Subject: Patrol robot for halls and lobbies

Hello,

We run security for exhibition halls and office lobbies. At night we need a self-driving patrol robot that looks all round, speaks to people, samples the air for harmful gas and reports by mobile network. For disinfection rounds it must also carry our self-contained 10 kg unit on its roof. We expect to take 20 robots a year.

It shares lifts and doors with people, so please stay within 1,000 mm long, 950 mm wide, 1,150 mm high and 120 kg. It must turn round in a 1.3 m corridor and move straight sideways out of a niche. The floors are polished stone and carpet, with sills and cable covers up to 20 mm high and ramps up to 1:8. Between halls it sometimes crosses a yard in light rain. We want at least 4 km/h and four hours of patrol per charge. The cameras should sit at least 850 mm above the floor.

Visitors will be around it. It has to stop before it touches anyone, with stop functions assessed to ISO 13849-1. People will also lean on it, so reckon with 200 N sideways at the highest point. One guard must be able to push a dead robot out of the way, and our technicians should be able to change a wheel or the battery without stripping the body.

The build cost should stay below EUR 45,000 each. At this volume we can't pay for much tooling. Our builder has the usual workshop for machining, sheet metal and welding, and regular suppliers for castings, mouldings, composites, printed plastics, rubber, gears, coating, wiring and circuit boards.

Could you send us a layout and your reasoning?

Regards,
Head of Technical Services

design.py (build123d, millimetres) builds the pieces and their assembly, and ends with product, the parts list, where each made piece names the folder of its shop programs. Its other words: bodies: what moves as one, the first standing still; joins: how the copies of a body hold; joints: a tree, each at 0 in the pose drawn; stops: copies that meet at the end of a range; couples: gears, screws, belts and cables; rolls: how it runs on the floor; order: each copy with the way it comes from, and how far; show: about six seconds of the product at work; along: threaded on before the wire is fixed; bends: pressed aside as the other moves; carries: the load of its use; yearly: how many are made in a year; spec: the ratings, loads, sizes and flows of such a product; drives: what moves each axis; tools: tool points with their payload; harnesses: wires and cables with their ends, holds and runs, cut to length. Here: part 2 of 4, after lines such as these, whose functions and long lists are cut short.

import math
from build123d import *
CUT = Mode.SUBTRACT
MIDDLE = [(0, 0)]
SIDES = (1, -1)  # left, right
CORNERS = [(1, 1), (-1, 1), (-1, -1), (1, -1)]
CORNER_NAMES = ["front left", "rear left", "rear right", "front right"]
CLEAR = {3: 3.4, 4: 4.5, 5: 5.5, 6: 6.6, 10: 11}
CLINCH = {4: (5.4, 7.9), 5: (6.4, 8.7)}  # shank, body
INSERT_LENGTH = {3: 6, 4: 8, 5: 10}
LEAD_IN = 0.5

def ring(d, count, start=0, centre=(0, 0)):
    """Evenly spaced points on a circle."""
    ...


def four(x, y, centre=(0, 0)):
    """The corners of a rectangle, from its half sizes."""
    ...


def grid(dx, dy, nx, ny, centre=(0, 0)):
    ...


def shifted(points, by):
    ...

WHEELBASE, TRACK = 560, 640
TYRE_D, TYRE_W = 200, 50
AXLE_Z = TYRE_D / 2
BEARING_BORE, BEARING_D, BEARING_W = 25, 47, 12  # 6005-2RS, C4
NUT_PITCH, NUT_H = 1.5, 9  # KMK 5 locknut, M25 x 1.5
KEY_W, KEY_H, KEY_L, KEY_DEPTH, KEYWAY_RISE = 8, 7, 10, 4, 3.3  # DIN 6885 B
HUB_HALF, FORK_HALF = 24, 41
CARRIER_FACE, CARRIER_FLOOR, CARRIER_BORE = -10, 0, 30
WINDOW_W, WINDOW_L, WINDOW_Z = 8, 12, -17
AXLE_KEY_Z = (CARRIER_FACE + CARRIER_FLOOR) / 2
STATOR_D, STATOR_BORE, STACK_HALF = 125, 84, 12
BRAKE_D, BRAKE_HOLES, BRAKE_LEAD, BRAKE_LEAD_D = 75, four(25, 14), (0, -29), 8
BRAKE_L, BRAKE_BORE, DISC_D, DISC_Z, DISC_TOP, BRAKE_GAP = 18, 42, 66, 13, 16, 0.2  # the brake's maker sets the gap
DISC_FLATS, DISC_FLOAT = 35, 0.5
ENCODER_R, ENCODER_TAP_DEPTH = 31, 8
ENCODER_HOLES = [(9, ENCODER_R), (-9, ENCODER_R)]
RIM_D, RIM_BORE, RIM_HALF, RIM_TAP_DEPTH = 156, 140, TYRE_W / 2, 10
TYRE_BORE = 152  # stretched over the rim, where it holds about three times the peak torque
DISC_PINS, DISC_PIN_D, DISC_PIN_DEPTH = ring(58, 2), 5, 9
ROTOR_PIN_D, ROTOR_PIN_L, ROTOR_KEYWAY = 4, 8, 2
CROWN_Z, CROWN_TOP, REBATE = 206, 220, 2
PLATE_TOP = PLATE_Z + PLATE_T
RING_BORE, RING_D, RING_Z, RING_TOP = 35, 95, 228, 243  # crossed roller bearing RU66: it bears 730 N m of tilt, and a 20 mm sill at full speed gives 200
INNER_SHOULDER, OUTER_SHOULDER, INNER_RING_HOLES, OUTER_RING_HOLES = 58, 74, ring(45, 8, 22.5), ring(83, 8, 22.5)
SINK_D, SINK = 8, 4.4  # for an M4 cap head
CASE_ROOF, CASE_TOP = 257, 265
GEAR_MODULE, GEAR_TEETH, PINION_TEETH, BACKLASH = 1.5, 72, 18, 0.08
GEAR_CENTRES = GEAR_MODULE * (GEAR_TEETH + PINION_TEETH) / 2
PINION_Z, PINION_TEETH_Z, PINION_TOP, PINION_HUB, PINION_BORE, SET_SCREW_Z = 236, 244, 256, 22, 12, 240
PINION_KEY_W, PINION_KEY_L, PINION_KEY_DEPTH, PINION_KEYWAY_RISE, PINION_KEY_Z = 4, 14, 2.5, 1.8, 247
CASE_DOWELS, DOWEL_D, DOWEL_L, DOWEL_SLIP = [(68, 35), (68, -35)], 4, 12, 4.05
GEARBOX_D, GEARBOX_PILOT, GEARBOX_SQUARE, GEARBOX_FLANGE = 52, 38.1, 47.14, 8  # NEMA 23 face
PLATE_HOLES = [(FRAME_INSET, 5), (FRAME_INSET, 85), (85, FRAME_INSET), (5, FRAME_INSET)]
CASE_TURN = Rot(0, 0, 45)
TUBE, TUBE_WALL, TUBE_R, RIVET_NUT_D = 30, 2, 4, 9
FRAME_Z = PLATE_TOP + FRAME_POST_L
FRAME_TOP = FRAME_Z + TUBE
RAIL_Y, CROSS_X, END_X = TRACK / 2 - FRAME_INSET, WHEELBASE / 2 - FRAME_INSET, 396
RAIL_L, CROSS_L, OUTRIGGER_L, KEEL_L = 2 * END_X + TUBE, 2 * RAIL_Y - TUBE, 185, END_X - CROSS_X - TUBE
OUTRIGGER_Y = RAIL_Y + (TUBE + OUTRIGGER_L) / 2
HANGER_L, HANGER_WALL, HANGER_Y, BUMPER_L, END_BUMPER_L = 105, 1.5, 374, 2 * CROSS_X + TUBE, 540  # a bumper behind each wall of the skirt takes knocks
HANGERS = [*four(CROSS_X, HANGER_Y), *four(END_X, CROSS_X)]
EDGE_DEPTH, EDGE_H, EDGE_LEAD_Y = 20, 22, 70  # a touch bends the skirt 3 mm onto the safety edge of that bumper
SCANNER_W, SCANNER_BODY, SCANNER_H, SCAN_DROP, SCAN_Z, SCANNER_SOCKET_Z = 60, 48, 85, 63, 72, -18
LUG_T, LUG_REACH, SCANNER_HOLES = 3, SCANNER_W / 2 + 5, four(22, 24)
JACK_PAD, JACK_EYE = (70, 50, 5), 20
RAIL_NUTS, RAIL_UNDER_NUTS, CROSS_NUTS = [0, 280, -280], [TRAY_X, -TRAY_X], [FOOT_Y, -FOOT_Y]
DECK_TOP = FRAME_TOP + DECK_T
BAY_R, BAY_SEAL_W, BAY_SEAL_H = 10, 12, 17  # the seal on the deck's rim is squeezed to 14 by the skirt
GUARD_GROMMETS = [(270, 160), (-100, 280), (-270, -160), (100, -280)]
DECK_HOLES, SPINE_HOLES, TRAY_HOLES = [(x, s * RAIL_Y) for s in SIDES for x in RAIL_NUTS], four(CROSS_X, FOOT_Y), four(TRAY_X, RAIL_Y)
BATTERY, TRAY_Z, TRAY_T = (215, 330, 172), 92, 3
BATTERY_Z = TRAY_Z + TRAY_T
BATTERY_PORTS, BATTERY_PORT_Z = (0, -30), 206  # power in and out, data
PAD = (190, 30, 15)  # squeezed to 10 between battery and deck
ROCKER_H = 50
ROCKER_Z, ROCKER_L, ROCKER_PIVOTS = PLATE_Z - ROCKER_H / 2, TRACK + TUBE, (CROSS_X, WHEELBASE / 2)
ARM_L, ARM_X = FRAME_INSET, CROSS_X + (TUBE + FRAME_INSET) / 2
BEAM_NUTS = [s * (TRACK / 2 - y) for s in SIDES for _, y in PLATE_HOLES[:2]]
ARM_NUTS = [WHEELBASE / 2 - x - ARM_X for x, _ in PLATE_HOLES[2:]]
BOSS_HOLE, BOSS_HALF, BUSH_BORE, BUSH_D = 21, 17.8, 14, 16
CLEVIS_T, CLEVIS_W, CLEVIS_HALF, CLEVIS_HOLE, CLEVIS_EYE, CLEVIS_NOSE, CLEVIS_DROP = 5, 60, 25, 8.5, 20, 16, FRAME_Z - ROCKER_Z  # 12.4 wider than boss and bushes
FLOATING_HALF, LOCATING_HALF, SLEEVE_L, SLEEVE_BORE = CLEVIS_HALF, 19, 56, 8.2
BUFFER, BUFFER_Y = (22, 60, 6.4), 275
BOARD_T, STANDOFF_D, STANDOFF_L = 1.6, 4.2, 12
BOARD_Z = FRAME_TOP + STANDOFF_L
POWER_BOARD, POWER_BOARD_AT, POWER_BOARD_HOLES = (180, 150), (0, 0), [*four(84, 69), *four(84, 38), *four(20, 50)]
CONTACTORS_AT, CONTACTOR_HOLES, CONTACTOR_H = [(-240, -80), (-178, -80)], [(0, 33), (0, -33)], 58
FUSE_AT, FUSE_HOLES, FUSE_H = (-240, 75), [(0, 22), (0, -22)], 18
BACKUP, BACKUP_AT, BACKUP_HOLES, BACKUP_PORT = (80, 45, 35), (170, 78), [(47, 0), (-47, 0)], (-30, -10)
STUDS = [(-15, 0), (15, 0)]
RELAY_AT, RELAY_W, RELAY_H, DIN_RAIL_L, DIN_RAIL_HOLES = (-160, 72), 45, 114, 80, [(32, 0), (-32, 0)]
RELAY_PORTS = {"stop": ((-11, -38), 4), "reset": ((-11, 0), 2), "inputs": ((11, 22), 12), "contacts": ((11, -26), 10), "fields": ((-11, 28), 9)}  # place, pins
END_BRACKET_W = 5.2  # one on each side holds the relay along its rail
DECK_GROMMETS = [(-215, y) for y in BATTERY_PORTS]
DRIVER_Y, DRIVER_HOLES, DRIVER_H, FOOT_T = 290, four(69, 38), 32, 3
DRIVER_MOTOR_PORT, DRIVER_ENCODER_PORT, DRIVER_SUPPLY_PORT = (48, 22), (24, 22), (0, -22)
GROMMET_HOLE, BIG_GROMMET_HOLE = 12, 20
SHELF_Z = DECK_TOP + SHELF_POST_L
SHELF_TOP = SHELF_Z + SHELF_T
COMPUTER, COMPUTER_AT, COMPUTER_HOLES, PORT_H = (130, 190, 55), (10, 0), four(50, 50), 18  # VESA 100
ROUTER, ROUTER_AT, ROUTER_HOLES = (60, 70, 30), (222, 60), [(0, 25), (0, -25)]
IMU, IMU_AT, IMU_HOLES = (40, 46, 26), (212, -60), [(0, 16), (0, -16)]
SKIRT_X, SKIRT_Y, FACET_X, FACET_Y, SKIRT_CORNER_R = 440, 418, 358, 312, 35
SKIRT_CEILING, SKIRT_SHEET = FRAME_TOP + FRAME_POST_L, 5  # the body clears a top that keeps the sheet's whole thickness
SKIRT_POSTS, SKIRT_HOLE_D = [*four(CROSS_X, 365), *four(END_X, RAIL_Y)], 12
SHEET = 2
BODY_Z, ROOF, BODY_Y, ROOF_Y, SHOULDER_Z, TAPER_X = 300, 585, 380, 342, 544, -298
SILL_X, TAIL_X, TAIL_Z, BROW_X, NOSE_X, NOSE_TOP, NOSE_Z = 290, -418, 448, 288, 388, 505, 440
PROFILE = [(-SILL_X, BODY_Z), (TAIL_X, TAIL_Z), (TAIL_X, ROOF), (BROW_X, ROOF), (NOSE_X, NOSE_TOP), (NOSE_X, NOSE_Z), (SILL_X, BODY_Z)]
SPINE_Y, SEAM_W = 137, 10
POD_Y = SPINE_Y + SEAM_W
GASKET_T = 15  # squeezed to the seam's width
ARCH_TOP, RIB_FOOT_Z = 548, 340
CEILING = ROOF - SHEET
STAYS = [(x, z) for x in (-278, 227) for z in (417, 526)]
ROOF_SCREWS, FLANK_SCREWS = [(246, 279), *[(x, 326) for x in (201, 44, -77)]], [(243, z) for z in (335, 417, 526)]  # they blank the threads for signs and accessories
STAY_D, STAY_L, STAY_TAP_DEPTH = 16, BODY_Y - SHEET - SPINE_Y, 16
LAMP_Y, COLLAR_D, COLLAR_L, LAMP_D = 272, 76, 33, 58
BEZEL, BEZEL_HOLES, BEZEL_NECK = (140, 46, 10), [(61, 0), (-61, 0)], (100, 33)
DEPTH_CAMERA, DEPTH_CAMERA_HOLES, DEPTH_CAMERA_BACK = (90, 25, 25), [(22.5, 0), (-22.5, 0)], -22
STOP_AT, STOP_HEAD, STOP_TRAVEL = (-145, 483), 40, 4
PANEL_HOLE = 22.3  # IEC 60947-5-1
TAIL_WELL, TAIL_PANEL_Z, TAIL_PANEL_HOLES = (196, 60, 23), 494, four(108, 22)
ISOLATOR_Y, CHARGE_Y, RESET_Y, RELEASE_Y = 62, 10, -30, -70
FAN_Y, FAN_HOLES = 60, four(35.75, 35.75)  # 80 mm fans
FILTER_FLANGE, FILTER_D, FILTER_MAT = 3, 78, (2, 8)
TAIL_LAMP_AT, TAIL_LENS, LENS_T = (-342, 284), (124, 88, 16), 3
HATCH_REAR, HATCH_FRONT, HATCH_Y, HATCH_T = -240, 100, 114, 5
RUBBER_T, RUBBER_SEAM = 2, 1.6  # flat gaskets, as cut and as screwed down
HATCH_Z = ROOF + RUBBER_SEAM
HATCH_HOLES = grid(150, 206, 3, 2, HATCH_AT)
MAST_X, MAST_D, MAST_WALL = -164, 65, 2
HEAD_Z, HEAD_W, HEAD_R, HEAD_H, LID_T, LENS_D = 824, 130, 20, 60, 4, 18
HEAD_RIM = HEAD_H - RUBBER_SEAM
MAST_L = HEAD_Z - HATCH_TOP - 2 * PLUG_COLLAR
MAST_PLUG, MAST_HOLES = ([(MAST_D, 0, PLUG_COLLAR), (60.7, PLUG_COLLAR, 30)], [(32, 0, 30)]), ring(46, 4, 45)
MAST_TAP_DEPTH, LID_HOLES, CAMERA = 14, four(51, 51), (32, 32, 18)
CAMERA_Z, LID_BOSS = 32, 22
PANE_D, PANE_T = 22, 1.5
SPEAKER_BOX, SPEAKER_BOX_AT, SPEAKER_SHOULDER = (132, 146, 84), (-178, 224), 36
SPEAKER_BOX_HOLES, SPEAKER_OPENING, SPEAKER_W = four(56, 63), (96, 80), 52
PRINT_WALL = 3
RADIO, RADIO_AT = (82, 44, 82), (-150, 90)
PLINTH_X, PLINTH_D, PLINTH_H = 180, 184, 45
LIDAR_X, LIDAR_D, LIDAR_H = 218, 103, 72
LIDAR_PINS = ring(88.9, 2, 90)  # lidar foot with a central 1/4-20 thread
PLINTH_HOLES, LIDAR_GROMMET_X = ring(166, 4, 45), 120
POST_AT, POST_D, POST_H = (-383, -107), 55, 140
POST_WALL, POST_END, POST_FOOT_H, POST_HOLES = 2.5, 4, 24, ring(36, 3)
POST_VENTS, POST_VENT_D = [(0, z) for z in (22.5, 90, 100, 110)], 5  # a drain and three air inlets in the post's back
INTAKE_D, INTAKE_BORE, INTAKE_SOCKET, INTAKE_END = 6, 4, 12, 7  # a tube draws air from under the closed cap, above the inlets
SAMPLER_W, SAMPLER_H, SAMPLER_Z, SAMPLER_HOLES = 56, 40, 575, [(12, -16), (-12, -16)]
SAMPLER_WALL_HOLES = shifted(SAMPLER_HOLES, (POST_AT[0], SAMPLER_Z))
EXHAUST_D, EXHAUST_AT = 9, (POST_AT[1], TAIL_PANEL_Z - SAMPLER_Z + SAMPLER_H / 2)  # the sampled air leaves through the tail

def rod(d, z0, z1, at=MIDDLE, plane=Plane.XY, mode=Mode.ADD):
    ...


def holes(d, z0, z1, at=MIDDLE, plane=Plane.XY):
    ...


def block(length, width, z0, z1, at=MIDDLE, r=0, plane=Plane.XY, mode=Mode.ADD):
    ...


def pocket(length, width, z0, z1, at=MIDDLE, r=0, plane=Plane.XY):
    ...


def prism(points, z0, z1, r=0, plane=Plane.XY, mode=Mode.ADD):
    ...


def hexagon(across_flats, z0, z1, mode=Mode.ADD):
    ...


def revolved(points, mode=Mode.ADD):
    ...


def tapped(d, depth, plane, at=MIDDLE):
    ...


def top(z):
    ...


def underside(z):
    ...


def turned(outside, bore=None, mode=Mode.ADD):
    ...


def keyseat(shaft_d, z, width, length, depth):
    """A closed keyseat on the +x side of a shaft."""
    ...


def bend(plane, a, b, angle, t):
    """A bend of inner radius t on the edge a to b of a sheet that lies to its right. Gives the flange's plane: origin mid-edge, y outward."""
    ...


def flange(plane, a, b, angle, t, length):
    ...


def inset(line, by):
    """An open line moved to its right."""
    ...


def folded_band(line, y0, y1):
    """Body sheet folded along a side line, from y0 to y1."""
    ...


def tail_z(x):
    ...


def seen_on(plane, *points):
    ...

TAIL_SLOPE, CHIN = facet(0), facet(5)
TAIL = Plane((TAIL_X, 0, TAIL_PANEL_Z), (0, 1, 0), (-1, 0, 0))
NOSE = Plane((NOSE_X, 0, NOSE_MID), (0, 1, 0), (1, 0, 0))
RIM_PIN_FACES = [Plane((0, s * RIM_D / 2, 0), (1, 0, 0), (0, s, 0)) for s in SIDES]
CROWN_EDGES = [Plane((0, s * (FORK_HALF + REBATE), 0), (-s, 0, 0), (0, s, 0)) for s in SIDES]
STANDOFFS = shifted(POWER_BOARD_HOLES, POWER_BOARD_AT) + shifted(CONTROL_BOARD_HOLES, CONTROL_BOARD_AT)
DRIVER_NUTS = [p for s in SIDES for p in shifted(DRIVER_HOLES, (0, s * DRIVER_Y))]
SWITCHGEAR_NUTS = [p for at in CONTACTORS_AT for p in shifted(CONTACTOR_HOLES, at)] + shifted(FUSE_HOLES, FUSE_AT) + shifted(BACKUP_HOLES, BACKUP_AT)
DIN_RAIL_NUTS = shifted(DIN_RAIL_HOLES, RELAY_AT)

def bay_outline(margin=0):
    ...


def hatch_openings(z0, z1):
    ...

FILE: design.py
def make_left_wall():
    face = Plane.XZ.offset(-SPINE_Y)
    outline = inset(PROFILE, SHEET)
    foot_z, foot_x, arch_x = DECK_TOP + 2 * SHEET, 250, 128
    with BuildPart() as wall:
        with BuildSketch(face) as plate:
            Polygon(*outline[::-1], (-foot_x, outline[0][1]), (-foot_x, foot_z), (foot_x, foot_z), (foot_x, outline[-1][1]), align=None)
            fillet(plate.vertices().filter_by(lambda v: v.Y > BODY_Z), SHEET)
        extrude(amount=SHEET)
        pocket(2 * arch_x, 2 * ARCH_TOP, 0, SHEET, r=30, plane=face)
        pocket(96, 220, 0, SHEET, [(-206, 438)], 20, face)
        pocket(80, 86, 0, SHEET, [(-342, 505), (294, 456)], 20, face)
        holes(CLEAR[6], 0, SHEET, STAYS, face)
        for a, b in ((foot_x, arch_x), (-arch_x, -foot_x)):
            flange(face, (a, foot_z), (b, foot_z), -90, SHEET, 28)
        holes(CLEAR[6] + 0.4, DECK_TOP, DECK_TOP + SHEET, SPINE_HOLES[:2])
    return wall.part


def other_hand(piece):
    with BuildPart() as twin:
        add(piece)
        mirror(about=Plane.XZ, mode=Mode.REPLACE)
    return twin.part


def make_right_wall():
    with BuildPart() as wall:
        add(other_hand(make_left_wall()))
        holes(CLEAR[4], SPINE_Y - SHEET, SPINE_Y, SAMPLER_WALL_HOLES, Plane.XZ)
    return wall.part


def make_seam_gasket():
    with BuildPart() as gasket:
        prism(inset(PROFILE, 16) + inset(PROFILE, 0.5)[::-1], 0, GASKET_T, r=4)
    return gasket.part


def make_left_pod_skin():
    roof_edge, side_edge = ROOF_Y - SHEET - 0.2, BODY_Y - SHEET
    heel_x, tail_x = TAPER_X + 1, TAIL_X + 1
    chin = [Vector(SILL_X, 0, BODY_Z) + Vector(NOSE_X - SILL_X, 0, NOSE_Z - BODY_Z) * share for share in (0, 0.99)]
    with BuildPart() as skin:
        folded_band(PROFILE, POD_Y, roof_edge)
        prism(seen_on(CHIN, *[chin[k] + Vector(0, y, 0) for k, y in ((1, roof_edge), (0, roof_edge), (0, side_edge - 1))]), -SHEET, 0, plane=CHIN)
        prism(seen_on(TAIL_SLOPE, (tail_x, roof_edge, tail_z(tail_x)), (heel_x, side_edge, tail_z(heel_x)), (-SILL_X, side_edge, BODY_Z), (-SILL_X, roof_edge, BODY_Z)), -SHEET, 0, plane=TAIL_SLOPE)
        holes(16.5, -SHEET, 0, [(LAMP_Y, 0)], NOSE)
        pocket(TAIL_LENS[0] + 0.6, TAIL_LENS[1] + 0.6, CEILING, ROOF, [TAIL_LAMP_AT], TAIL_LENS[2])
        holes(CLEAR[4], CEILING, ROOF, shifted(SPEAKER_BOX_HOLES, SPEAKER_BOX_AT))
        pocket(*SPEAKER_OPENING, CEILING, ROOF, [SPEAKER_BOX_AT], 10)
        holes(CLINCH[4][0], CEILING, ROOF, ROOF_SCREWS)
    return skin.part


def make_right_pod_skin():
    return other_hand(make_left_pod_skin())


def make_pod_rib():
    """Stiffens the pod's open side, rides on the upper stays and presses the gasket"""
    upper = STAYS[1::2]
    with BuildPart() as rib:
        prism(inset(PROFILE, SHEET)[::-1], 0, SHEET, r=SHEET)
        prism([(x, min(z, ARCH_TOP)) for x, z in inset(PROFILE, 20)[::-1]], 0, SHEET, r=15, mode=CUT)
        pocket(2 * SKIRT_X, 2 * RIB_FOOT_Z, 0, SHEET)
        block(40, 70, 0, SHEET, shifted(upper, (0, 15)), 18)
        holes(STAY_D + 0.8, 0, SHEET, upper)
    return rib.part


def fold_facet(plane, edge, angle, *corners):
    """A facet of body sheet, folded from an edge and out to corners in the robot's frame."""
    flap, half = bend(plane, *edge, math.degrees(angle), SHEET), math.dist(*edge) / 2
    prism([(-half, 0), (half, 0), *seen_on(flap, *corners)], 0, SHEET, plane=flap)
    return flap


def make_left_pod_side():
    face = Plane.XZ.offset(-BODY_Y)
    knee, peak = Vector(TAPER_X, BODY_Y, SHOULDER_Z), Vector(TAIL_X, ROOF_Y, ROOF)
    front_knee, brow, nose = Vector(BROW_X, BODY_Y, SHOULDER_Z), Vector(BROW_X, ROOF_Y, ROOF), Vector(NOSE_X, ROOF_Y, NOSE_TOP)
    shoulder_angle, taper_angle, cheek_angle = (math.atan2(BODY_Y - ROOF_Y, run) for run in (ROOF - SHOULDER_Z, TAPER_X - TAIL_X, NOSE_X - BROW_X))
    temple_angle = math.asin((brow - front_knee).cross(nose - front_knee).normalized().X)
    setback = lambda angle: 2 * SHEET * math.tan(angle / 2)
    z, x, cheek_x, temple_x = SHOULDER_Z - setback(shoulder_angle), TAPER_X + setback(taper_angle), BROW_X - setback(cheek_angle), BROW_X - setback(temple_angle)
    relief = 2.5
    shoulder_edge = (x + relief, z), (temple_x, z)
    taper_edge = (x, tail_z(TAPER_X - 0.5)), (x, z - relief)
    cheek_edge = (cheek_x, z - relief), (cheek_x, BODY_Z)
    mitre, front_mitre = [peak, knee + (peak - knee) * 0.05], [nose, front_knee + (nose - front_knee) * 0.07]
    with BuildPart() as side:
        prism([PROFILE[0], *cheek_edge[::-1], (temple_x, z - relief), *shoulder_edge[::-1], (x + relief, z - relief), *taper_edge[::-1]], 0, SHEET, plane=face)
        temple_top = Vector(temple_x, ROOF_Y, ROOF)
        shoulder = fold_facet(face, shoulder_edge, shoulder_angle, temple_top, *[p + Vector(2, 0, 0) for p in mitre])
        (end, width), = seen_on(shoulder, temple_top)
        fold_facet(shoulder, ((end, width), (end, relief)), temple_angle, *[p + (brow - p).normalized() * gap for p, gap in zip(front_mitre[::-1], (1, 2.3))])
        fold_facet(face, taper_edge, taper_angle, *[p - Vector(0, 0, 0.95) for p in mitre[::-1]], (TAIL_X, ROOF_Y, TAIL_Z))
        fold_facet(face, cheek_edge, cheek_angle, (SILL_X, BODY_Y, BODY_Z), (NOSE_X, ROOF_Y, NOSE_Z), *[p - Vector(0, 0, 0.95) for p in front_mitre])
        holes(CLEAR[6] + 0.4, 0, SHEET, STAYS, face)
        holes(CLINCH[4][0], 0, SHEET, FLANK_SCREWS, face)
        holes(PANEL_HOLE, 0, SHEET, [STOP_AT], face)
    return side.part


def make_right_pod_side():
    return other_hand(make_left_pod_side())


def insert_holes(d, plane, at):
    holes(d + 1, -INSERT_LENGTH[d] - 2, 0, at, plane)


def make_tail_panel():
    length, height, depth = TAIL_WELL
    back = -depth - PRINT_WALL
    with BuildPart() as panel:
        block(length + 40, height + 14, -PRINT_WALL, 0, r=10)
        block(length + 2 * PRINT_WALL, height + 2 * PRINT_WALL, back, 0, r=8 + PRINT_WALL)
        rod(12, -12, 0, TAIL_PANEL_HOLES)
        pocket(length, height, -depth, 0, r=8)
        holes(PANEL_HOLE, back, 0, [(y, 0) for y in (CHARGE_Y, RESET_Y, RELEASE_Y)])
        holes(40.5, back, 0, [(ISOLATOR_Y, 0)])
        insert_holes(4, top(0), TAIL_PANEL_HOLES)
    return panel.part


def make_lamp_collar():
    with BuildPart() as collar:
        rod(COLLAR_D, 0, COLLAR_L)
        fillet(collar.edges().sort_by(Axis.Z)[-1], 5)
        holes(LAMP_D + 0.6, 4, COLLAR_L)
        holes(16.5, 0, 4)
    return collar.part


def make_camera_bezel():
    length, height, proud = BEZEL
    back = DEPTH_CAMERA_BACK - PRINT_WALL
    with BuildPart() as bezel:
        block(length, height, 0, proud, r=10)
        fillet(bezel.edges().group_by(Axis.Z)[-1], 3)
        block(*BEZEL_NECK, back, 0, r=5)
        pocket(DEPTH_CAMERA[0] + 1, DEPTH_CAMERA[1] + 1, DEPTH_CAMERA_BACK, proud, r=6)
        pocket(18, 12, back, DEPTH_CAMERA_BACK, r=3)
        holes(CLEAR[3], back, DEPTH_CAMERA_BACK, DEPTH_CAMERA_HOLES)
        insert_holes(3, underside(0), BEZEL_HOLES)
    return bezel.part


def make_tail_lens():
    with BuildPart() as lens:
        block(*TAIL_LENS[:2], 0, LENS_T, r=TAIL_LENS[2])
    return lens.part


TRAY_DEPTH = 14


def make_lamp_tray():
    length, width, radius = TAIL_LENS
    with BuildPart() as tray:
        block(length + 20, width + 20, -PRINT_WALL, 0, r=radius + 6)
        block(length - 4, width - 4, -TRAY_DEPTH - PRINT_WALL, 0, r=radius - 2)
        pocket(length - 10, width - 10, -TRAY_DEPTH, 0, r=radius - 5)
        pocket(22, 18, -TRAY_DEPTH - PRINT_WALL, -TRAY_DEPTH, r=3)
    return tray.part


# ---------------------------------------------------------------- roof fittings
def hatch_blank(thickness):
    block(HATCH_FRONT - HATCH_REAR, 2 * HATCH_Y, 0, thickness, [((HATCH_FRONT + HATCH_REAR) / 2, 0)], 8)
    holes(PLINTH_D + 2, 0, thickness, [(PLINTH_X, 0)])
    holes(CLEAR[5], 0, thickness, HATCH_HOLES)


def make_hatch_gasket():
    with BuildPart() as gasket:
        hatch_blank(RUBBER_T)
        hatch_openings(0, RUBBER_T)
    return gasket.part


def make_roof_plate():
    with BuildPart() as plate:
        hatch_blank(HATCH_T)
        holes(CLEAR[5], 0, HATCH_T, shifted(MAST_HOLES, (MAST_X, 0)))
        holes(BIG_GROMMET_HOLE, 0, HATCH_T, [(MAST_X, 0)])
        holes(16.5, 0, HATCH_T, [RADIO_AT])
    return plate.part


def round_tube(d, wall, length):
    with BuildPart() as tube:
        rod(d, 0, length)
        holes(d - 2 * wall, 0, length)
    return tube.part


def make_mast_tube():
    return round_tube(MAST_D, MAST_WALL, MAST_L)


def make_mast_plug():
    with BuildPart() as plug:
        turned(*MAST_PLUG)
        tapped(5, MAST_TAP_DEPTH, underside(0), MAST_HOLES)
    return plug.part


HEAD_FACES = [Plane(Rot(0, 0, a) * Plane.YZ.offset(HEAD_W / 2).location * Pos(0, CAMERA_Z)) for a in (0, 90, 180, 270)]


def make_mast_head():
    width, height, depth = CAMERA
    with BuildPart() as head:
        block(HEAD_W, HEAD_W, 0, HEAD_RIM, r=HEAD_R)
        fillet(head.edges().group_by(Axis.Z)[0], 4)
        pocket(HEAD_W - 2 * PRINT_WALL, HEAD_W - 2 * PRINT_WALL, LID_T, HEAD_RIM, r=HEAD_R - PRINT_WALL)
        rod(LID_BOSS, LID_T, HEAD_RIM, LID_HOLES)
        insert_holes(3, top(HEAD_RIM), LID_HOLES)
        for face in HEAD_FACES:  # each camera drops into a cradle behind its opening
            low, high = LID_T - CAMERA_Z, height / 2
            block(width + 6, high - low, -depth - 2 * PRINT_WALL, -PRINT_WALL, [(0, (low + high) / 2)], plane=face)
            pocket(width + 0.6, height, -depth - PRINT_WALL - 0.3, -PRINT_WALL, plane=face)
            pocket(width - 8, height, -depth - 2 * PRINT_WALL, -PRINT_WALL, plane=face)
            holes(LENS_D, -PRINT_WALL, 0, plane=face)
            holes(PANE_D + 0.4, -PANE_T, 0, plane=face)
        holes(MAST_PLUG[1][0][0], 0, LID_T)
        holes(CLEAR[5], 0, LID_T, MAST_HOLES)
    return head.part


def make_camera_pane():
    with BuildPart() as pane:
        rod(PANE_D, 0, PANE_T)
    return pane.part


def make_lid_gasket():
    with BuildPart() as gasket:
        block(HEAD_W, HEAD_W, 0, RUBBER_T, r=HEAD_R)
        pocket(HEAD_W - 2 * PRINT_WALL, HEAD_W - 2 * PRINT_WALL, 0, RUBBER_T, r=44)
        holes(CLEAR[3], 0, RUBBER_T, LID_HOLES)
    return gasket.part


def make_head_lid():
    with BuildPart() as lid:
        block(HEAD_W, HEAD_W, 0, LID_T, r=HEAD_R)
        fillet(lid.edges().group_by(Axis.Z)[-1], 3)
        rod(12, CAMERA_Z + CAMERA[1] / 2 - HEAD_H, 0, ring(HEAD_W - 2 * PRINT_WALL - 12.6, 4))  # centre the lid and hold the cameras down
        holes(CLEAR[3], 0, LID_T, LID_HOLES)
        holes(16.5, 0, LID_T)
    return lid.part


def make_left_speaker_box():
    length, width, height = SPEAKER_BOX
    rear = -length / 2 + PRINT_WALL
    with BuildPart() as box:
        for wall, mode in ((0, Mode.ADD), (PRINT_WALL, CUT)):
            with BuildSketch(Plane.YZ) as section:
                Rectangle(width - 2 * wall, height - wall, align=(Align.CENTER, Align.MIN))
                inboard, outboard = section.vertices().group_by(Axis.Y)[-1].sort_by(Axis.X)
                fillet(outboard, SPEAKER_SHOULDER - wall)
                fillet(section.vertices().sort_by_distance(inboard)[0], 8 - wall)
            extrude(amount=length / 2 - wall, both=True, mode=mode)
            if not wall:
                fillet(box.edges().filter_by(lambda e: abs(e.center().X) > length / 2 - 0.1 and e.center().Z > 1), 4)
        block(16, 16, 0, 14, SPEAKER_BOX_HOLES, 3)
        insert_holes(4, underside(0), SPEAKER_BOX_HOLES)
        block(7, SPEAKER_W + 6, 0, SPEAKER_W + 3, [(rear + 3.5, 0)])
        pocket(4.3, SPEAKER_W + 0.6, 0, SPEAKER_W + 0.3, [(rear + 2.15, 0)])
        pocket(7, SPEAKER_W - 6, 0, SPEAKER_W - 3, [(rear + 3.5, 0)])
        pocket(40, 3, -length / 2, rear, grid(0, 7, 1, 6, (0, SPEAKER_W / 2)), 1, Plane.YZ)
    return box.part


def make_right_speaker_box():
    return other_hand(make_left_speaker_box())


def make_box_gasket():
    with BuildPart() as gasket:
        block(*SPEAKER_BOX[:2], 0, RUBBER_T, r=4)
        pocket(*SPEAKER_OPENING, 0, RUBBER_T, r=10)
        holes(CLEAR[4], 0, RUBBER_T, SPEAKER_BOX_HOLES)
    return gasket.part


PLINTH_ROOF = 6


def make_lidar_plinth():
    lidar = (LIDAR_X - PLINTH_X, 0)
    with BuildPart() as plinth:
        rod(PLINTH_D, 0, PLINTH_H)
        fillet(plinth.edges().sort_by(Axis.Z)[-1], 2.5)
        holes(PLINTH_D - 2 * PRINT_WALL, 0, PLINTH_H - PLINTH_ROOF)
        rod(15, 0, PLINTH_H - PLINTH_ROOF, PLINTH_HOLES)
        block(PRINT_WALL, PLINTH_D - PRINT_WALL, 15, PLINTH_H - PLINTH_ROOF)  # rib
        insert_holes(5, underside(0), PLINTH_HOLES)
        rod(3.6, PLINTH_H, PLINTH_H + 3, shifted(LIDAR_PINS, lidar))
        holes(6.8, 0, PLINTH_H, [lidar])
        pocket(44, 15, PLINTH_H - PLINTH_ROOF, PLINTH_H, [(LIDAR_GROMMET_X - PLINTH_X + 18, 0)], 5)
        pocket(12, 12, 0, 2, [(0, PLINTH_D / 2)])  # drain
    return plinth.part


def make_post_tube():
    with BuildPart() as tube:
        add(round_tube(POST_D, POST_WALL, POST_H - 2 * POST_END))
        holes(POST_VENT_D, -POST_D, 0, POST_VENTS, Plane.YZ)
    return tube.part


def make_post_foot():
    with BuildPart() as foot:
        turned([(POST_D, 0, POST_END), (POST_D - 2 * POST_WALL - 0.2, POST_END, POST_FOOT_H)], [(GROMMET_HOLE, 0, POST_FOOT_H)])
        insert_holes(4, underside(0), POST_HOLES)
    return foot.part


def make_post_cap():
    with BuildPart() as cap:
        rod(POST_D, 0, POST_END)
        fillet(cap.edges().sort_by(Axis.Z)[-1], 3)
        rod(POST_D - 2 * POST_WALL - 0.2, -14, 0)
        holes(POST_D - 2 * POST_WALL - 2 * PRINT_WALL, -14, 0)
        rod(2 * INTAKE_D, -14, 0)
        holes(INTAKE_D + 0.2, -14, -INTAKE_END)
        holes(INTAKE_BORE, -INTAKE_END, 0)
        pocket(3, 3 * INTAKE_D, -4, 0)
    return cap.part


# ---------------------------------------------------------------- bought parts
CAP_HEAD = {3: 5.5, 4: 7, 5: 8.5, 6: 10, 6.35: 9.5, 8: 13}
BUTTON_HEAD = {3: 5.7, 4: 7.6, 5: 9.5, 6: 10.5, 10: 17.5}


def make_screw(standard, d, length):
    with BuildPart() as screw:
        if standard == "ISO7380":
            r, h = BUTTON_HEAD[d] / 2, 0.55 * d
            with BuildSketch(Plane.XZ):
                with BuildLine():
                    Polyline((0.42 * r, h), (0, h), (0, 0), (r, 0), (r, 0.15 * h))
                    ThreePointArc((r, 0.15 * h), (0.78 * r, 0.62 * h), (0.42 * r, h))
                make_face()
            revolve(axis=Axis.Z)
            hexagon(0.6 * d, 0.4 * h, h, CUT)
        else:
            rod(CAP_HEAD[d], 0, d)
            hexagon(0.8 * d, 0.45 * d, d, CUT)
        rod(d, -length, 0)
    return screw.part


def make_sleeve(d, bore, z0, z1):
    with BuildPart() as sleeve:
        rod(d, z0, z1)
        if bore:
            holes(bore, z0, z1)
    return sleeve.part


def make_clinch_nut(d):
    with BuildPart() as nut:
        rod(CLINCH[d][0], -0.9, 0)
        rod(CLINCH[d][1], 0, 2)
        holes(d, -0.9, 2)
    return nut.part


def make_panel_nut(d):
    with BuildPart() as nut:
        hexagon(d + 6, 0, 5)
        holes(d, 0, 5)
    return nut.part


def make_locknut():
    with BuildPart() as nut:
        revolved([(12.5, 0), (16, 0), (19, 2), (19, NUT_H), (12.5, NUT_H)])
        pocket(5, 5, 0, NUT_H, ring(39, 4))
    return nut.part


def make_pivot_nut():
    with BuildPart() as nut:
        hexagon(13, 0, 6.8)
        rod(12.2, 6.8, 9.2)
        holes(8, 0, 9.2)
    return nut.part


def make_pivot_bush():
    with BuildPart() as bush:
        rod(22, 0, 1)
        rod(BUSH_D + 0.04, -11, 0)
        holes(BUSH_BORE, -11, 1)
    return bush.part


def make_kingpin_bearing_inner():
    with BuildPart() as inner:
        turned([(65.5, RING_Z, RING_TOP)], [(RING_BORE, RING_Z, RING_TOP)])
        holes(4, RING_Z, RING_TOP, INNER_RING_HOLES)
    return inner.part


def make_kingpin_bearing_outer():
    with BuildPart() as outer:
        turned([(RING_D - 0.01, RING_Z, RING_TOP)], [(65.7, RING_Z, RING_TOP)])
        holes(CLEAR[4], RING_Z, RING_TOP, OUTER_RING_HOLES)
        holes(SINK_D, RING_TOP - SINK, RING_TOP, OUTER_RING_HOLES)
    return outer.part


def make_axle_key():
    with BuildPart() as key:
        block(KEY_W, KEY_L, 0, KEY_H, plane=Plane.YZ)
    return key.part


def make_key(width, length):
    with BuildPart() as key:
        with BuildSketch(Plane.YZ):
            SlotOverall(length, width, rotation=90)
        extrude(amount=width)
    return key.part


def make_grommet(hole, wall, bore):
    with BuildPart() as grommet:
        rod(hole + 4, 0, 2)
        rod(hole, -wall, 0)
        rod(hole + 1.2, -wall - 1.5, -wall)
        holes(bore, -wall - 1.5, 2)
    return grommet.part


def make_bush(hole, bore):
    with BuildPart() as bush:
        rod(hole + 4, 0, 2)
        rod(hole, -7, 0)
        holes(bore, -7, 2)
    return bush.part


def make_tube_cap(height=TUBE):
    with BuildPart() as cap:
        block(height, TUBE, 0, 3, r=TUBE_R)
        block(height - 2 * TUBE_WALL, TUBE - 2 * TUBE_WALL, -12, 0, r=3)
        pocket(height - 4 * TUBE_WALL, TUBE - 4 * TUBE_WALL, -12, 0, r=2)
    return cap.part


def make_rocker_buffer():
    with BuildPart() as buffer:
        block(*BUFFER[:2], -BUFFER[2], 0, r=2)
    return buffer.part


def make_safety_edge(length):
    with BuildPart() as edge:
        block(EDGE_DEPTH, length, -EDGE_H / 2, EDGE_H / 2, [((TUBE + EDGE_DEPTH) / 2, 0)])
        fillet(edge.edges().filter_by(Axis.Y).group_by(Axis.X)[-1], 10)
    return edge.part

def make_safety_scanner():
    with BuildPart() as scanner:
        revolved([(0, -SCANNER_H), (23, -SCANNER_H), (28, -SCANNER_BODY), (0, -SCANNER_BODY)])
        fillet(scanner.edges().sort_by(Axis.Z)[0], 5)
        block(SCANNER_W, SCANNER_W, -SCANNER_BODY, 0, r=6)
        holes(3, -8, 0, SCANNER_HOLES)
        holes(15.4, -SCANNER_W / 2, 9 - SCANNER_W / 2, [(0, SCANNER_SOCKET_Z)], Plane.XZ)  # M12 socket
        rod(8, -SCANNER_W / 2, 9 - SCANNER_W / 2, [(0, SCANNER_SOCKET_Z)], Plane.XZ)
    return scanner.part


def make_bay_seal():
    with BuildPart() as seal:
        prism(bay_outline(BAY_SEAL_W), 0, BAY_SEAL_H, r=BAY_R)
        prism(bay_outline(), 0, BAY_SEAL_H, r=BAY_R, mode=CUT)
    return seal.part


def make_tie_mount():
    with BuildPart() as mount:
        block(19, 19, 0, 1.5, r=2)
        block(5, 10, 1.5, 5)
        pocket(5, 6, 1.5, 3.5)
    return mount.part


def make_tyre():
    with BuildPart() as tyre:
        with BuildSketch(Plane.XZ) as section:
            with Locations(((TYRE_BORE + TYRE_D) / 4, 0)):
                Rectangle((TYRE_D - TYRE_BORE) / 2, TYRE_W)
            fillet(section.vertices().group_by(Axis.X)[-1], 16)
            with Locations(*[(TYRE_D / 2, s * 6) for s in SIDES]):  # tread grooves
                Rectangle(4, 2.5, mode=CUT)
        revolve(axis=Axis.Z)
    return tyre.part


def make_stator():
    with BuildPart() as stator:
        with BuildSketch():
            Circle(STATOR_D / 2)
            with PolarLocations(STATOR_D / 2, 27):
                Rectangle(5, 2.5, mode=CUT)
        extrude(amount=STACK_HALF, both=True)
        rod(118, -19, 19)  # end windings
        holes(STATOR_BORE, -19, 19)
        holes(92, STACK_HALF, 19)
    return stator.part


def make_rotor():
    with BuildPart() as rotor:
        with BuildSketch():
            Circle(RIM_BORE / 2 - 0.02)
            Circle(66, mode=CUT)
            with PolarLocations(64.7, 30, 90):  # each keyway lies behind the middle of a magnet
                Rectangle(3, 11)
            with Locations(*ring(RIM_BORE, 2, 90)):
                Rectangle(ROTOR_PIN_D + 0.05, 2 * ROTOR_KEYWAY, mode=CUT)
        extrude(amount=STACK_HALF, both=True)
    return rotor.part


def make_brake():
    with BuildPart() as brake:
        rod(BRAKE_D, CARRIER_FLOOR, BRAKE_L)
        holes(BRAKE_BORE, CARRIER_FLOOR, BRAKE_L)
        holes(DISC_D + 2 * DISC_FLOAT, DISC_Z - BRAKE_GAP / 2, DISC_TOP + BRAKE_GAP / 2)
        holes(3, CARRIER_FLOOR, CARRIER_FLOOR + 8, BRAKE_HOLES)
        pocket(4.2, 4.6, CARRIER_FLOOR, CARRIER_FLOOR + 3, [BRAKE_LEAD])
    return brake.part


def make_brake_disc():
    with BuildPart() as disc:
        rod(DISC_D, DISC_Z, DISC_TOP)
        hexagon(DISC_FLATS, DISC_Z, DISC_TOP, CUT)
        chamfer(disc.edges().filter_by(GeomType.LINE).group_by(Axis.Z)[-1], LEAD_IN)
    return disc.part


def make_encoder_head():
    with BuildPart() as head:
        block(26, 12, CARRIER_FACE - 4, CARRIER_FACE, [(0, ENCODER_R)], 2)
        block(10, 12, -22, CARRIER_FACE, [(0, ENCODER_R)])
        holes(CLEAR[3], CARRIER_FACE - 4, CARRIER_FACE, ENCODER_HOLES)
        pocket(6.6, 6, WINDOW_Z - 2.3, WINDOW_Z + 2.3, [(0, ENCODER_R - 6)])
    return head.part


MOTOR_SOCKET, MOTOR_SOCKET_Z = 31, 87


def make_steering_motor():
    with BuildPart() as motor:
        turned([(GEARBOX_PILOT - 0.04, -3, 0), (GEARBOX_D, 0, 50), (57, 50, 108)])
        block(57, 57, 0, GEARBOX_FLANGE, r=5)
        holes(PINION_BORE + 0.1, -3, 15)
        holes(5.2, 0, GEARBOX_FLANGE, four(GEARBOX_SQUARE / 2, GEARBOX_SQUARE / 2))
        block(16, 16, 20, MOTOR_SOCKET, [(0, MOTOR_SOCKET_Z)], 2, Plane.YZ)
        pocket(7.4, 7.4, MOTOR_SOCKET - 6, MOTOR_SOCKET, [(0, MOTOR_SOCKET_Z)], plane=Plane.YZ)
    return motor.part


def make_steering_shaft():
    with BuildPart() as shaft:
        turned([(PINION_BORE - 0.02, PINION_Z, CASE_TOP + 15)])
        keyseat(PINION_BORE, PINION_KEY_Z, PINION_KEY_W, PINION_KEY_L, PINION_KEY_DEPTH)
    return shaft.part


def make_battery():
    length, width, height = BATTERY
    with BuildPart() as battery:
        block(length, width, 0, height)
        fillet(battery.edges(), 5)
        load, data = ((y, BATTERY_PORT_Z - BATTERY_Z) for y in BATTERY_PORTS)
        rear = Plane.YZ.offset(-length / 2)
        pocket(17, 16.5, 0, 15, grid(19, 0, 2, 1, load), plane=rear)  # SB50
        block(9, 2, 4, 15, grid(19, 0, 2, 1, load), plane=rear)
        holes(11.4, 0, 7, [data], rear)  # M8 socket
        rod(6, 0, 7, [data], rear)
    return battery.part


def make_contactor():
    with BuildPart() as contactor:
        block(24, 80, 0, FOOT_T, r=8)
        rod(52, 0, CONTACTOR_H)
        rod(6, CONTACTOR_H, CONTACTOR_H + 12, STUDS)
        holes(CLEAR[4], 0, FOOT_T, CONTACTOR_HOLES)
        block(16, 8, CONTACTOR_H, CONTACTOR_H + 6, [(0, 19)])
        pocket(12.8, 6.2, CONTACTOR_H + 1, CONTACTOR_H + 6, [(0, 19)])
    return contactor.part


def make_fuse_holder():
    with BuildPart() as holder:
        block(20, 56, 0, FOOT_T, r=6)
        block(50, 26, 0, FUSE_H, r=4)
        block(12, 12, FUSE_H, FUSE_H + 6)
        rod(6, FUSE_H, FUSE_H + 12, STUDS)
        holes(CLEAR[4], 0, FOOT_T, FUSE_HOLES)
    return holder.part


def make_backup_battery():
    length, width, height = BACKUP
    with BuildPart() as battery:
        block(length + 28, 24, 0, FOOT_T, r=6)
        block(length, width, 0, height, r=4)
        holes(CLEAR[4], 0, FOOT_T, BACKUP_HOLES)
        pocket(6.2, 10.3, height - 5, height, [BACKUP_PORT])
    return battery.part


def make_din_rail():
    half = [(13.5, 0), (13.5, 6.5), (17.5, 6.5), (17.5, 7.5), (12.5, 7.5), (12.5, 1)]  # EN 60715 TH35-7.5
    with BuildPart() as rail:
        prism(half + [(-y, z) for y, z in half[::-1]], -DIN_RAIL_L / 2, DIN_RAIL_L / 2, plane=Plane.YZ)
        holes(CLEAR[4], 0, 1, DIN_RAIL_HOLES)
    return rail.part


def rail_housing(width, length, height):
    """A housing whose foot hooks under the flanges of a TH35-7.5 rail."""
    block(width, length, 4.5, height)
    pocket(width, 35.1, 6.4, 7.5)
    pocket(width, 34.2, 4.5, 6.4)


def make_end_bracket():
    with BuildPart() as bracket:
        rail_housing(END_BRACKET_W, 48, 35)
    return bracket.part


def make_safety_relay():
    with BuildPart() as relay:
        rail_housing(RELAY_W, 99, RELAY_H)
        for at, pins in RELAY_PORTS.values():
            pocket(11.5, 3.81 * pins + 1.3, RELAY_H - 6, RELAY_H, [at])
    return relay.part


def make_wheel_driver():
    with BuildPart() as driver:
        block(150, 97, 0, FOOT_T, r=4)
        block(124, 68, 0, DRIVER_H, r=2)
        block(2.5, 97, 0, DRIVER_H - 6, grid(9, 0, 13, 1))
        holes(CLEAR[4], 0, FOOT_T, DRIVER_HOLES)
        for s in SIDES:
            pocket(10.1, 10.1, DRIVER_H - 9, DRIVER_H, [(s * DRIVER_MOTOR_PORT[0], DRIVER_MOTOR_PORT[1])])
            pocket(8, 4.6, DRIVER_H - 3, DRIVER_H, [(s * DRIVER_ENCODER_PORT[0], DRIVER_ENCODER_PORT[1])])
        pocket(18.5, 10.1, DRIVER_H - 9, DRIVER_H, [DRIVER_SUPPLY_PORT])
    return driver.part


USB, RJ45 = (13, 6), (12, 7)
REAR_USB = (36, 12, -12, -36, -75)  # four mast cameras, gas sampler
FRONT_USB, FRONT_RJ45 = (-25, IMU_AT[1]), (0, ROUTER_AT[1])  # depth camera, inertial unit; lidar, router
SPEAKER_PORT_X, SUPPLY_PORT_X = -40, 30


def make_computer():
    length, width, height = COMPUTER
    with BuildPart() as computer:
        block(length, width, 0, height - 14, r=4)
        block(length - 8, 3, height - 14, height, grid(0, 10, 1, 18))
        holes(4, 0, 8, COMPUTER_HOLES)
        pocket(*USB, -length / 2, 12 - length / 2, [(y, PORT_H) for y in REAR_USB], plane=Plane.YZ)
        pocket(*USB, length / 2 - 12, length / 2, [(y, PORT_H) for y in FRONT_USB], plane=Plane.YZ)
        pocket(*RJ45, length / 2 - 13, length / 2, [(y, PORT_H) for y in FRONT_RJ45], plane=Plane.YZ)
        pocket(7.8, 7.4, width / 2 - 6, width / 2, [(SPEAKER_PORT_X, PORT_H), (SUPPLY_PORT_X, PORT_H)], plane=Plane.XZ)
        pocket(7.8, 7.4, -width / 2, 6 - width / 2, [(SPEAKER_PORT_X, PORT_H)], plane=Plane.XZ)
    return computer.part


ROUTER_JACKS = [(0, 20), (0, -20)]  # radio, satellite


def make_router():
    length, width, height = ROUTER
    with BuildPart() as router:
        block(length, width, 0, height, r=4)
        rod(6.3, height, height + 4, ROUTER_JACKS)
        holes(4, 0, 8, ROUTER_HOLES)
        pocket(*RJ45, -length / 2, 13 - length / 2, [(0, PORT_H)], plane=Plane.YZ)
    return router.part


def make_inertial_unit():
    length, width, height = IMU
    with BuildPart() as unit:
        block(length, width, 0, height, r=4)
        holes(4, 0, 8, IMU_HOLES)
        pocket(9, 3.5, -length / 2, 6.5 - length / 2, [(0, PORT_H)], plane=Plane.YZ)
    return unit.part


def make_gas_sampler():
    with BuildPart() as sampler:
        block(60, SAMPLER_W, -SAMPLER_H, 0, r=5)
        holes(INTAKE_D, -INTAKE_SOCKET, 0)  # push-in fitting
        holes(INTAKE_BORE + 1, -SAMPLER_H / 2 - 4, 0)
        holes(INTAKE_BORE, -30, 0, [(0, -SAMPLER_H / 2)], Plane.YZ)
        holes(EXHAUST_D, -30, -27, [(0, -SAMPLER_H / 2)], Plane.YZ)
        holes(4, SAMPLER_W / 2 - 10, SAMPLER_W / 2, SAMPLER_HOLES, Plane.XZ)
        pocket(9, 3.5, 23.5, 30, [(10, -SAMPLER_H / 2)], plane=Plane.YZ)
    return sampler.part


LIDAR_BAND = (19, 57)


def make_lidar():
    with BuildPart() as lidar:
        rod(LIDAR_D, LIDAR_BAND[1], LIDAR_H)
        fillet(lidar.edges().sort_by(Axis.Z)[-1], 5)
        rod(LIDAR_D - 8, *LIDAR_BAND)
        rod(LIDAR_D, 0, LIDAR_BAND[0])
        holes(6.35, 0, 9)
        holes(4, 0, 5, LIDAR_PINS)
    return lidar.part


def make_camera():
    width, height, depth = CAMERA
    with BuildPart() as camera:
        block(width, height, -depth, 0, r=2)
        holes(14, -2, 0)
        rod(9, -2, -0.5)
        pocket(6.6, 4.6, -depth, 3 - depth)
    return camera.part


def make_depth_camera():
    length, height, depth = DEPTH_CAMERA
    with BuildPart() as camera:
        block(length, height, 0, depth, r=8)
        holes(10, depth - 1, depth, grid(22, 0, 4, 1))
        holes(3, 0, 7, DEPTH_CAMERA_HOLES)
        pocket(9, 3.5, 0, 6.5)
    return camera.part


STUD_L = 14


def make_satellite_antenna():
    with BuildPart() as antenna:
        rod(76, 0, 10)
        fillet(antenna.edges().sort_by(Axis.Z)[-1], 6)
        rod(16, -STUD_L, 0)
    return antenna.part


def make_radio_antenna():
    with BuildPart() as antenna:
        block(*RADIO[:2], 0, RADIO[2], r=14)
        fillet(antenna.edges().group_by(Axis.Z)[-1], 10)
        rod(16, -STUD_L, 0)
    return antenna.part


def make_speaker():
    centre = [(0, SPEAKER_W / 2)]
    with BuildPart() as speaker:
        block(SPEAKER_W, SPEAKER_W, 0, 4, centre, 4, Plane.YZ)
        rod(42, 4, 14, centre, Plane.YZ)
        rod(34, 14, 34, centre, Plane.YZ)
        holes(44, 0, 2, centre, Plane.YZ)
        block(9, 11, 4, 12, [(27, 0)])
        pocket(6.2, 7.8, 4, 9, [(27, 0)])
    return speaker.part


def make_headlamp():
    with BuildPart() as lamp:
        rod(LAMP_D, 4, COLLAR_L - 1)
        fillet(lamp.edges().sort_by(Axis.Z)[-1], 4)
        rod(16, -STUD_L, 4)
        pocket(7.8, 6.2, -STUD_L, 5 - STUD_L)
    return lamp.part


def make_tail_lamp():
    with BuildPart() as lamp:
        block(80, 50, 0, 3, r=4)
        block(5, 5, 3, 4.5, grid(20, 16, 4, 3))
        block(11, 9, -6, 0)
        pocket(7.8, 6.2, -6, -1)
    return lamp.part


def make_fan():
    with BuildPart() as fan:
        block(80, 80, -25, 0, r=5)
        holes(76, -25, 0)
        rod(32, -23, 0)
        block(78, 4, -3, 0)
        block(4, 78, -3, 0)
        with Locations(*[Rot(0, 0, 360 * k / 7) * Pos(25, 0, -14) * Rot(45, 0, 0) for k in range(7)]):
            Box(22, 18, 1.2)
        holes(4, -25, 0, FAN_HOLES)
    return fan.part


def make_fan_filter():
    with BuildPart() as holder:
        block(84, 84, 0, FILTER_FLANGE, r=6)
        rod(FILTER_D + 4, 0, FILTER_MAT[1] + 2)
        holes(FILTER_D, 0, FILTER_MAT[1] + 2)
        for z in (0, FILTER_MAT[1]):
            with Locations(*[Rot(0, 0, angle) * Pos(0, 0, z + 1) for angle in range(0, 180, 45)]):
                Box(FILTER_D + 2, 2, 2)
        holes(CLEAR[4], 0, FILTER_FLANGE, FAN_HOLES)
    return holder.part


GUARD_T = 1.6


def make_fan_guard():
    with BuildPart() as guard:
        with BuildSketch():
            for r in range(38, 6, -6):
                Circle(r + GUARD_T / 2)
                Circle(r - GUARD_T / 2, mode=CUT)
            for s in SIDES:
                Rectangle(100, 2 * GUARD_T, rotation=45 * s)
            with Locations(*FAN_HOLES):
                Circle(4)
                Circle(CLEAR[4] / 2, mode=CUT)
        extrude(amount=GUARD_T)
    return guard.part


BARREL_L = 36


def make_stop_switch():
    with BuildPart() as switch:
        turned([(22, -BARREL_L, 0), (30, 0, 10)])
        holes(16.1, -6, 10)
    return switch.part


def make_stop_button():
    with BuildPart() as button:
        rod(STOP_HEAD, 10 + STOP_TRAVEL, 32)
        fillet(button.edges().sort_by(Axis.Z)[-1], 7)
        rod(16, -1, 10 + STOP_TRAVEL)
    return button.part


def make_push_button():
    with BuildPart() as button:
        turned([(22, -BARREL_L, 0), (28, 0, 4), (18, 4, 6)])
    return button.part


def make_charge_socket():
    with BuildPart() as socket:
        turned([(22, -BARREL_L, 0), (30, 0, 5)])
        holes(17, -8, 5)
        holes(2.5, -16, -8, ring(8, 3))
    return socket.part


def make_isolator():
    with BuildPart() as isolator:
        turned([(40, -BARREL_L, 0), (52, 0, 5), (30, 5, 8)])
        block(10, 44, 8, 20, r=4)
        rod(6, -BARREL_L - 12, -BARREL_L, ring(24, 2))
    return isolator.part


# ---------------------------------------------------------------- places
HERE, FLIP, QUARTER = Location(), Rot(180, 0, 0), Rot(0, 0, 90)
PIVOTS = [Pos(x, y) for x, y in four(WHEELBASE / 2, TRACK / 2)]
MODULES = [at * Rot(0, 0, 180 + 90 * k) for k, at in enumerate(PIVOTS)]
CASES = [at * CASE_TURN for at in MODULES]
PINIONS = [at * Pos(GEAR_CENTRES, 0) * Rot(0, 0, 180 / PINION_TEETH) for at in CASES]
MOTORS = [Pos(at.position) * Pos(0, 0, CASE_TOP) * Rot(0, 0, 90 + 90 * sx) for at, (sx, _) in zip(PINIONS, CORNERS)]
FORKS = [at * Rot(0, 0, 90 - 90 * sy) for at, (_, sy) in zip(PIVOTS, CORNERS)]
WHEELS = [at * Pos(0, 0, AXLE_Z) * Rot(-90, 0, 0) for at in FORKS]
LEGS = [edge.offset(-REBATE).location for edge in CROWN_EDGES]
DRIVERS = [Pos(0, s * DRIVER_Y, DECK_TOP) * Rot(0, 0, 90 - 90 * s) for s in SIDES]
TUBE_Z = FRAME_TOP - TUBE / 2
RAILS = [Pos(0, s * RAIL_Y, TUBE_Z) for s in SIDES]
CROSS_TUBES, END_TUBES = ([Pos(s * x, 0, TUBE_Z) * QUARTER for s in SIDES] for x in (CROSS_X, END_X))
OUTRIGGERS = [Pos(sx * CROSS_X, sy * OUTRIGGER_Y, TUBE_Z) * Rot(0, 0, 90 * sy) for sx, sy in CORNERS]
BUMPER_Z = FRAME_Z - HANGER_L - TUBE / 2
GUARD_NAMES, GUARD_TUBES = ["front", "left", "rear", "right"], ["End bumper-1", "Bumper-1", "End bumper-2", "Bumper-2"]
GUARDS = [Rot(0, 0, 90 * k) * Pos(out, 0, BUMPER_Z) for k, out in enumerate(2 * (END_X, HANGER_Y))]  # the bumpers' middles, +x outward
END_BUMPERS, BUMPERS = ([at * QUARTER for at in GUARDS[k::2]] for k in range(2))
SCANNERS = [at * Pos(-TUBE / 2 - LUG_REACH, 0, SCAN_Z + SCAN_DROP - BUMPER_Z) for at in GUARDS]
ROCKER_BEAM, ROCKER_TIE = ([Pos(x, 0, ROCKER_Z) * QUARTER] for x in ROCKER_PIVOTS)
ROCKER_ARMS = [Pos(ARM_X, s * RAIL_Y, ROCKER_Z) for s in SIDES]
ROCKER_PINS = [Pos(x, 0, ROCKER_Z) * Rot(0, -90 * s, 0) for x, s in zip(ROCKER_PIVOTS, SIDES)]
SLEEVES = [at * Pos(0, 0, -half) for at, half in zip(ROCKER_PINS, (FLOATING_HALF, LOCATING_HALF))]
CLEVISES = [Pos(at.position.X - s * CLEVIS_HALF, 0, FRAME_Z) * Rot(0, 0, 90 + 90 * s) * FLIP for at, s in zip(SLEEVES, SIDES)]
HEAD = Pos(MAST_X, 0, HEAD_Z)
LID = HEAD * Pos(0, 0, HEAD_H)
SPEAKER_BOXES = [Pos(SPEAKER_BOX_AT[0], s * SPEAKER_BOX_AT[1], ROOF + RUBBER_SEAM) for s in SIDES]
TAIL_LAMPS = [Pos(TAIL_LAMP_AT[0], s * TAIL_LAMP_AT[1], CEILING) for s in SIDES]
HEADLAMPS = [NOSE.location * Pos(s * LAMP_Y, 0) for s in SIDES]
FANS = [TAIL_SLOPE.location * Pos(s * FAN_Y, 0, -SHEET) for s in SIDES]
STOP_BUTTONS = [Plane((STOP_AT[0], s * BODY_Y, STOP_AT[1]), (-s, 0, 0), (0, s, 0)).location for s in SIDES]
TAIL_PANEL = TAIL.offset(-SHEET).location
ISOLATOR, CHARGE_SOCKET, RESET, RELEASE = (TAIL_PANEL * Pos(y, 0, -TAIL_WELL[2]) for y in (ISOLATOR_Y, CHARGE_Y, RESET_Y, RELEASE_Y))


def on(points, z, turn=HERE):
    return [Pos(x, y, z) * turn for x, y in points]


def within(frames, places):
    return [frame * at for frame in frames for at in places]


def level(frames, *heights, turn=HERE):
    return within(frames, [Pos(0, 0, z) * turn for z in heights])


def along_tube(frames, xs, turn=HERE, height=TUBE):
    return within(frames, [Pos(x, 0) * turn * Pos(0, 0, height / 2) for x in xs])


def tube_ends(frames, length, sides=SIDES):
    return within(frames, [Rot(0, 90 * s, 0) * Pos(0, 0, length / 2) for s in sides])


WHEEL_SIDES = within(WHEELS, [HERE, FLIP])
WHEEL_BEARINGS = level(WHEEL_SIDES, HUB_HALF)

HANDS = {1: "left", -1: "right"}


def on_wall(side, x, z, turn=HERE):
    return f"{HANDS[side].title()} wall-1", Pos(x, side * (SPINE_Y - SHEET), z) * Rot(90 * side, 0, 0) * turn


TIE_MOUNTS = {  # what each is stuck to, and where; its cables run along its y
    **{f"{name} {use}": ("Deck-1", Pos(*at, DECK_TOP)) for use, x in (("brake", 26), ("steering", 52)) for name, at in zip(CORNER_NAMES, four(x, 160))},
    **{f"{name} guard": ("Deck-1", Pos(*at, DECK_TOP)) for name, at in zip(GUARD_NAMES, four(78, 145))},
    **{f"{hand} {name}": mount for s, hand in HANDS.items() for name, mount in {
        "driver": ("Deck-1", Pos(0, s * 160, DECK_TOP)), "rail": ("Deck-1", Pos(s * 170, s * 188, DECK_TOP) * QUARTER),
        "lamps": on_wall(s, 190, 370), "headlamp": on_wall(s, 230, 456, QUARTER), "top front": on_wall(s, 95, 565, QUARTER), "top rear": on_wall(s, -50, 565, QUARTER)}.items()},
    "battery": ("Deck-1", Pos(-135, 12, DECK_TOP) * QUARTER), "contactors": ("Deck-1", Pos(-135, -16, DECK_TOP) * QUARTER),
    "fans front": ("Deck-1", Pos(72, -90, DECK_TOP) * QUARTER), "fans rear": ("Deck-1", Pos(-72, -90, DECK_TOP) * QUARTER),
    "isolator": on_wall(1, -270, 490), "fans": on_wall(-1, -143, 386, QUARTER),
    "inlet": ("Shelf-1", Pos(-98, 0, SHELF_Z) * FLIP * QUARTER), "release": ("Shelf-1", Pos(-98, -75, SHELF_Z) * FLIP * QUARTER),
    "depth camera": ("Shelf-1", Pos(215, -22, SHELF_TOP) * QUARTER), **{f"{hand} stop": ("Shelf-1", Pos(-82, s * 105, SHELF_TOP)) for s, hand in HANDS.items()}, "computer": ("Shelf-1", Pos(38, -100, SHELF_Z) * FLIP),
    **{f"{name} {end}": ("Roof plate-1", Pos(x, y, HATCH_Z) * FLIP * QUARTER) for name, y in (("radio", 76), ("satellite", 40)) for end, x in (("rear", -45), ("front", 15))},
}

AT = {
    "Rail": RAILS, "Cross tube": CROSS_TUBES, "End tube": END_TUBES, "Outrigger": OUTRIGGERS, "Keel": [Pos((CROSS_X + END_X) / 2, 0, TUBE_Z)],
    "Skirt post": on(SKIRT_POSTS, FRAME_TOP), "Module post": within(MODULES[1:3], on(PLATE_HOLES, PLATE_TOP)),
    "Rivet nut": along_tube(RAILS, RAIL_NUTS) + along_tube(RAILS, RAIL_UNDER_NUTS, FLIP) + along_tube(CROSS_TUBES, CROSS_NUTS),
    "Hanger": on(HANGERS, FRAME_Z - HANGER_L / 2, Rot(0, 90, 0)), "Bumper": BUMPERS, "End bumper": END_BUMPERS,
    "Tube cap": tube_ends(RAILS, RAIL_L) + tube_ends(OUTRIGGERS, OUTRIGGER_L, [1]) + tube_ends(BUMPERS, BUMPER_L) + tube_ends(END_BUMPERS, END_BUMPER_L),
    "Jack pad": within(GUARDS[::2], on([(0, s * CROSS_X) for s in SIDES], -TUBE / 2 - JACK_PAD[2])),
    "End safety edge": GUARDS[::2], "Side safety edge": GUARDS[1::2], "Sensor lug": SCANNERS, "Safety scanner": SCANNERS,
    "Clevis": CLEVISES, "Gusset": [Pos(SLEEVES[1].position.X - CLEVIS_T, CLEVIS_T / 2, FRAME_Z) * Plane.XZ.location],
    "Rocker buffer": [Pos(CROSS_X, s * BUFFER_Y, FRAME_Z) for s in SIDES],
    "Rocker beam": ROCKER_BEAM, "Rocker arm": ROCKER_ARMS, "Rocker tie": ROCKER_TIE,
    "Rocker nut": along_tube(ROCKER_BEAM, BEAM_NUTS, height=ROCKER_H) + along_tube(ROCKER_ARMS, ARM_NUTS, height=ROCKER_H),
    "Rocker cap": tube_ends(ROCKER_BEAM, ROCKER_L) + tube_ends(ROCKER_ARMS, ARM_L, [1]),
    "Pivot boss": ROCKER_PINS, "Pivot bush": level(within(ROCKER_PINS, [HERE, FLIP]), BOSS_HALF), "Pivot sleeve": SLEEVES[:1], "Locating sleeve": SLEEVES[1:],
    "Pivot nut": level(SLEEVES, -CLEVIS_T, turn=FLIP),
    "Deck": on(MIDDLE, FRAME_TOP), "Deck nut": on(DRIVER_NUTS + SWITCHGEAR_NUTS + DIN_RAIL_NUTS, FRAME_TOP, FLIP), "Standoff": on(STANDOFFS, FRAME_TOP),
    "Battery tray": on(MIDDLE, TRAY_Z), "Battery": on(MIDDLE, BATTERY_Z), "Battery pad": on(grid(0, 270, 1, 2), FRAME_TOP - PAD[2]),
    "Battery grommet": on(DECK_GROMMETS[:1], DECK_TOP), "Data grommet": on(DECK_GROMMETS[1:], DECK_TOP), "Guard grommet": on(GUARD_GROMMETS, DECK_TOP),
    "Bay seal": on(MIDDLE, DECK_TOP), "Well seal": level(CASES, SKIRT_CEILING - RUBBER_T), "Terminal comb": on([POWER_BOARD_AT], BOARD_Z + BOARD_T),
    **dict.fromkeys(["Axle", "Stator carrier", "Wheel stator", "Wheel rotor", "Rim", "Tyre", "Brake", "Brake disc", "Brake hub", "Encoder head"], WHEELS),
    "Rotor pin": within(WHEELS, [face.offset((RIM_BORE - RIM_D) / 2 - ROTOR_KEYWAY).location for face in RIM_PIN_FACES]),
    "Wheel cover": WHEEL_SIDES, "Wheel bearing inner": WHEEL_BEARINGS, "Wheel bearing outer": WHEEL_BEARINGS,
    "Wheel seal": level(WHEEL_SIDES, HUB_HALF + BEARING_W), "Wheel spacer": level(WHEEL_SIDES, HUB_HALF + BEARING_W),
    "Encoder ring": level(WHEELS, -HUB_HALF), "Disc pin": within(WHEELS, on(DISC_PINS, HUB_HALF + DISC_PIN_DEPTH - DOWEL_L)),
    "Axle key": within(WHEELS, [Pos(CARRIER_BORE / 2 - KEY_DEPTH, 0, AXLE_KEY_Z)]),
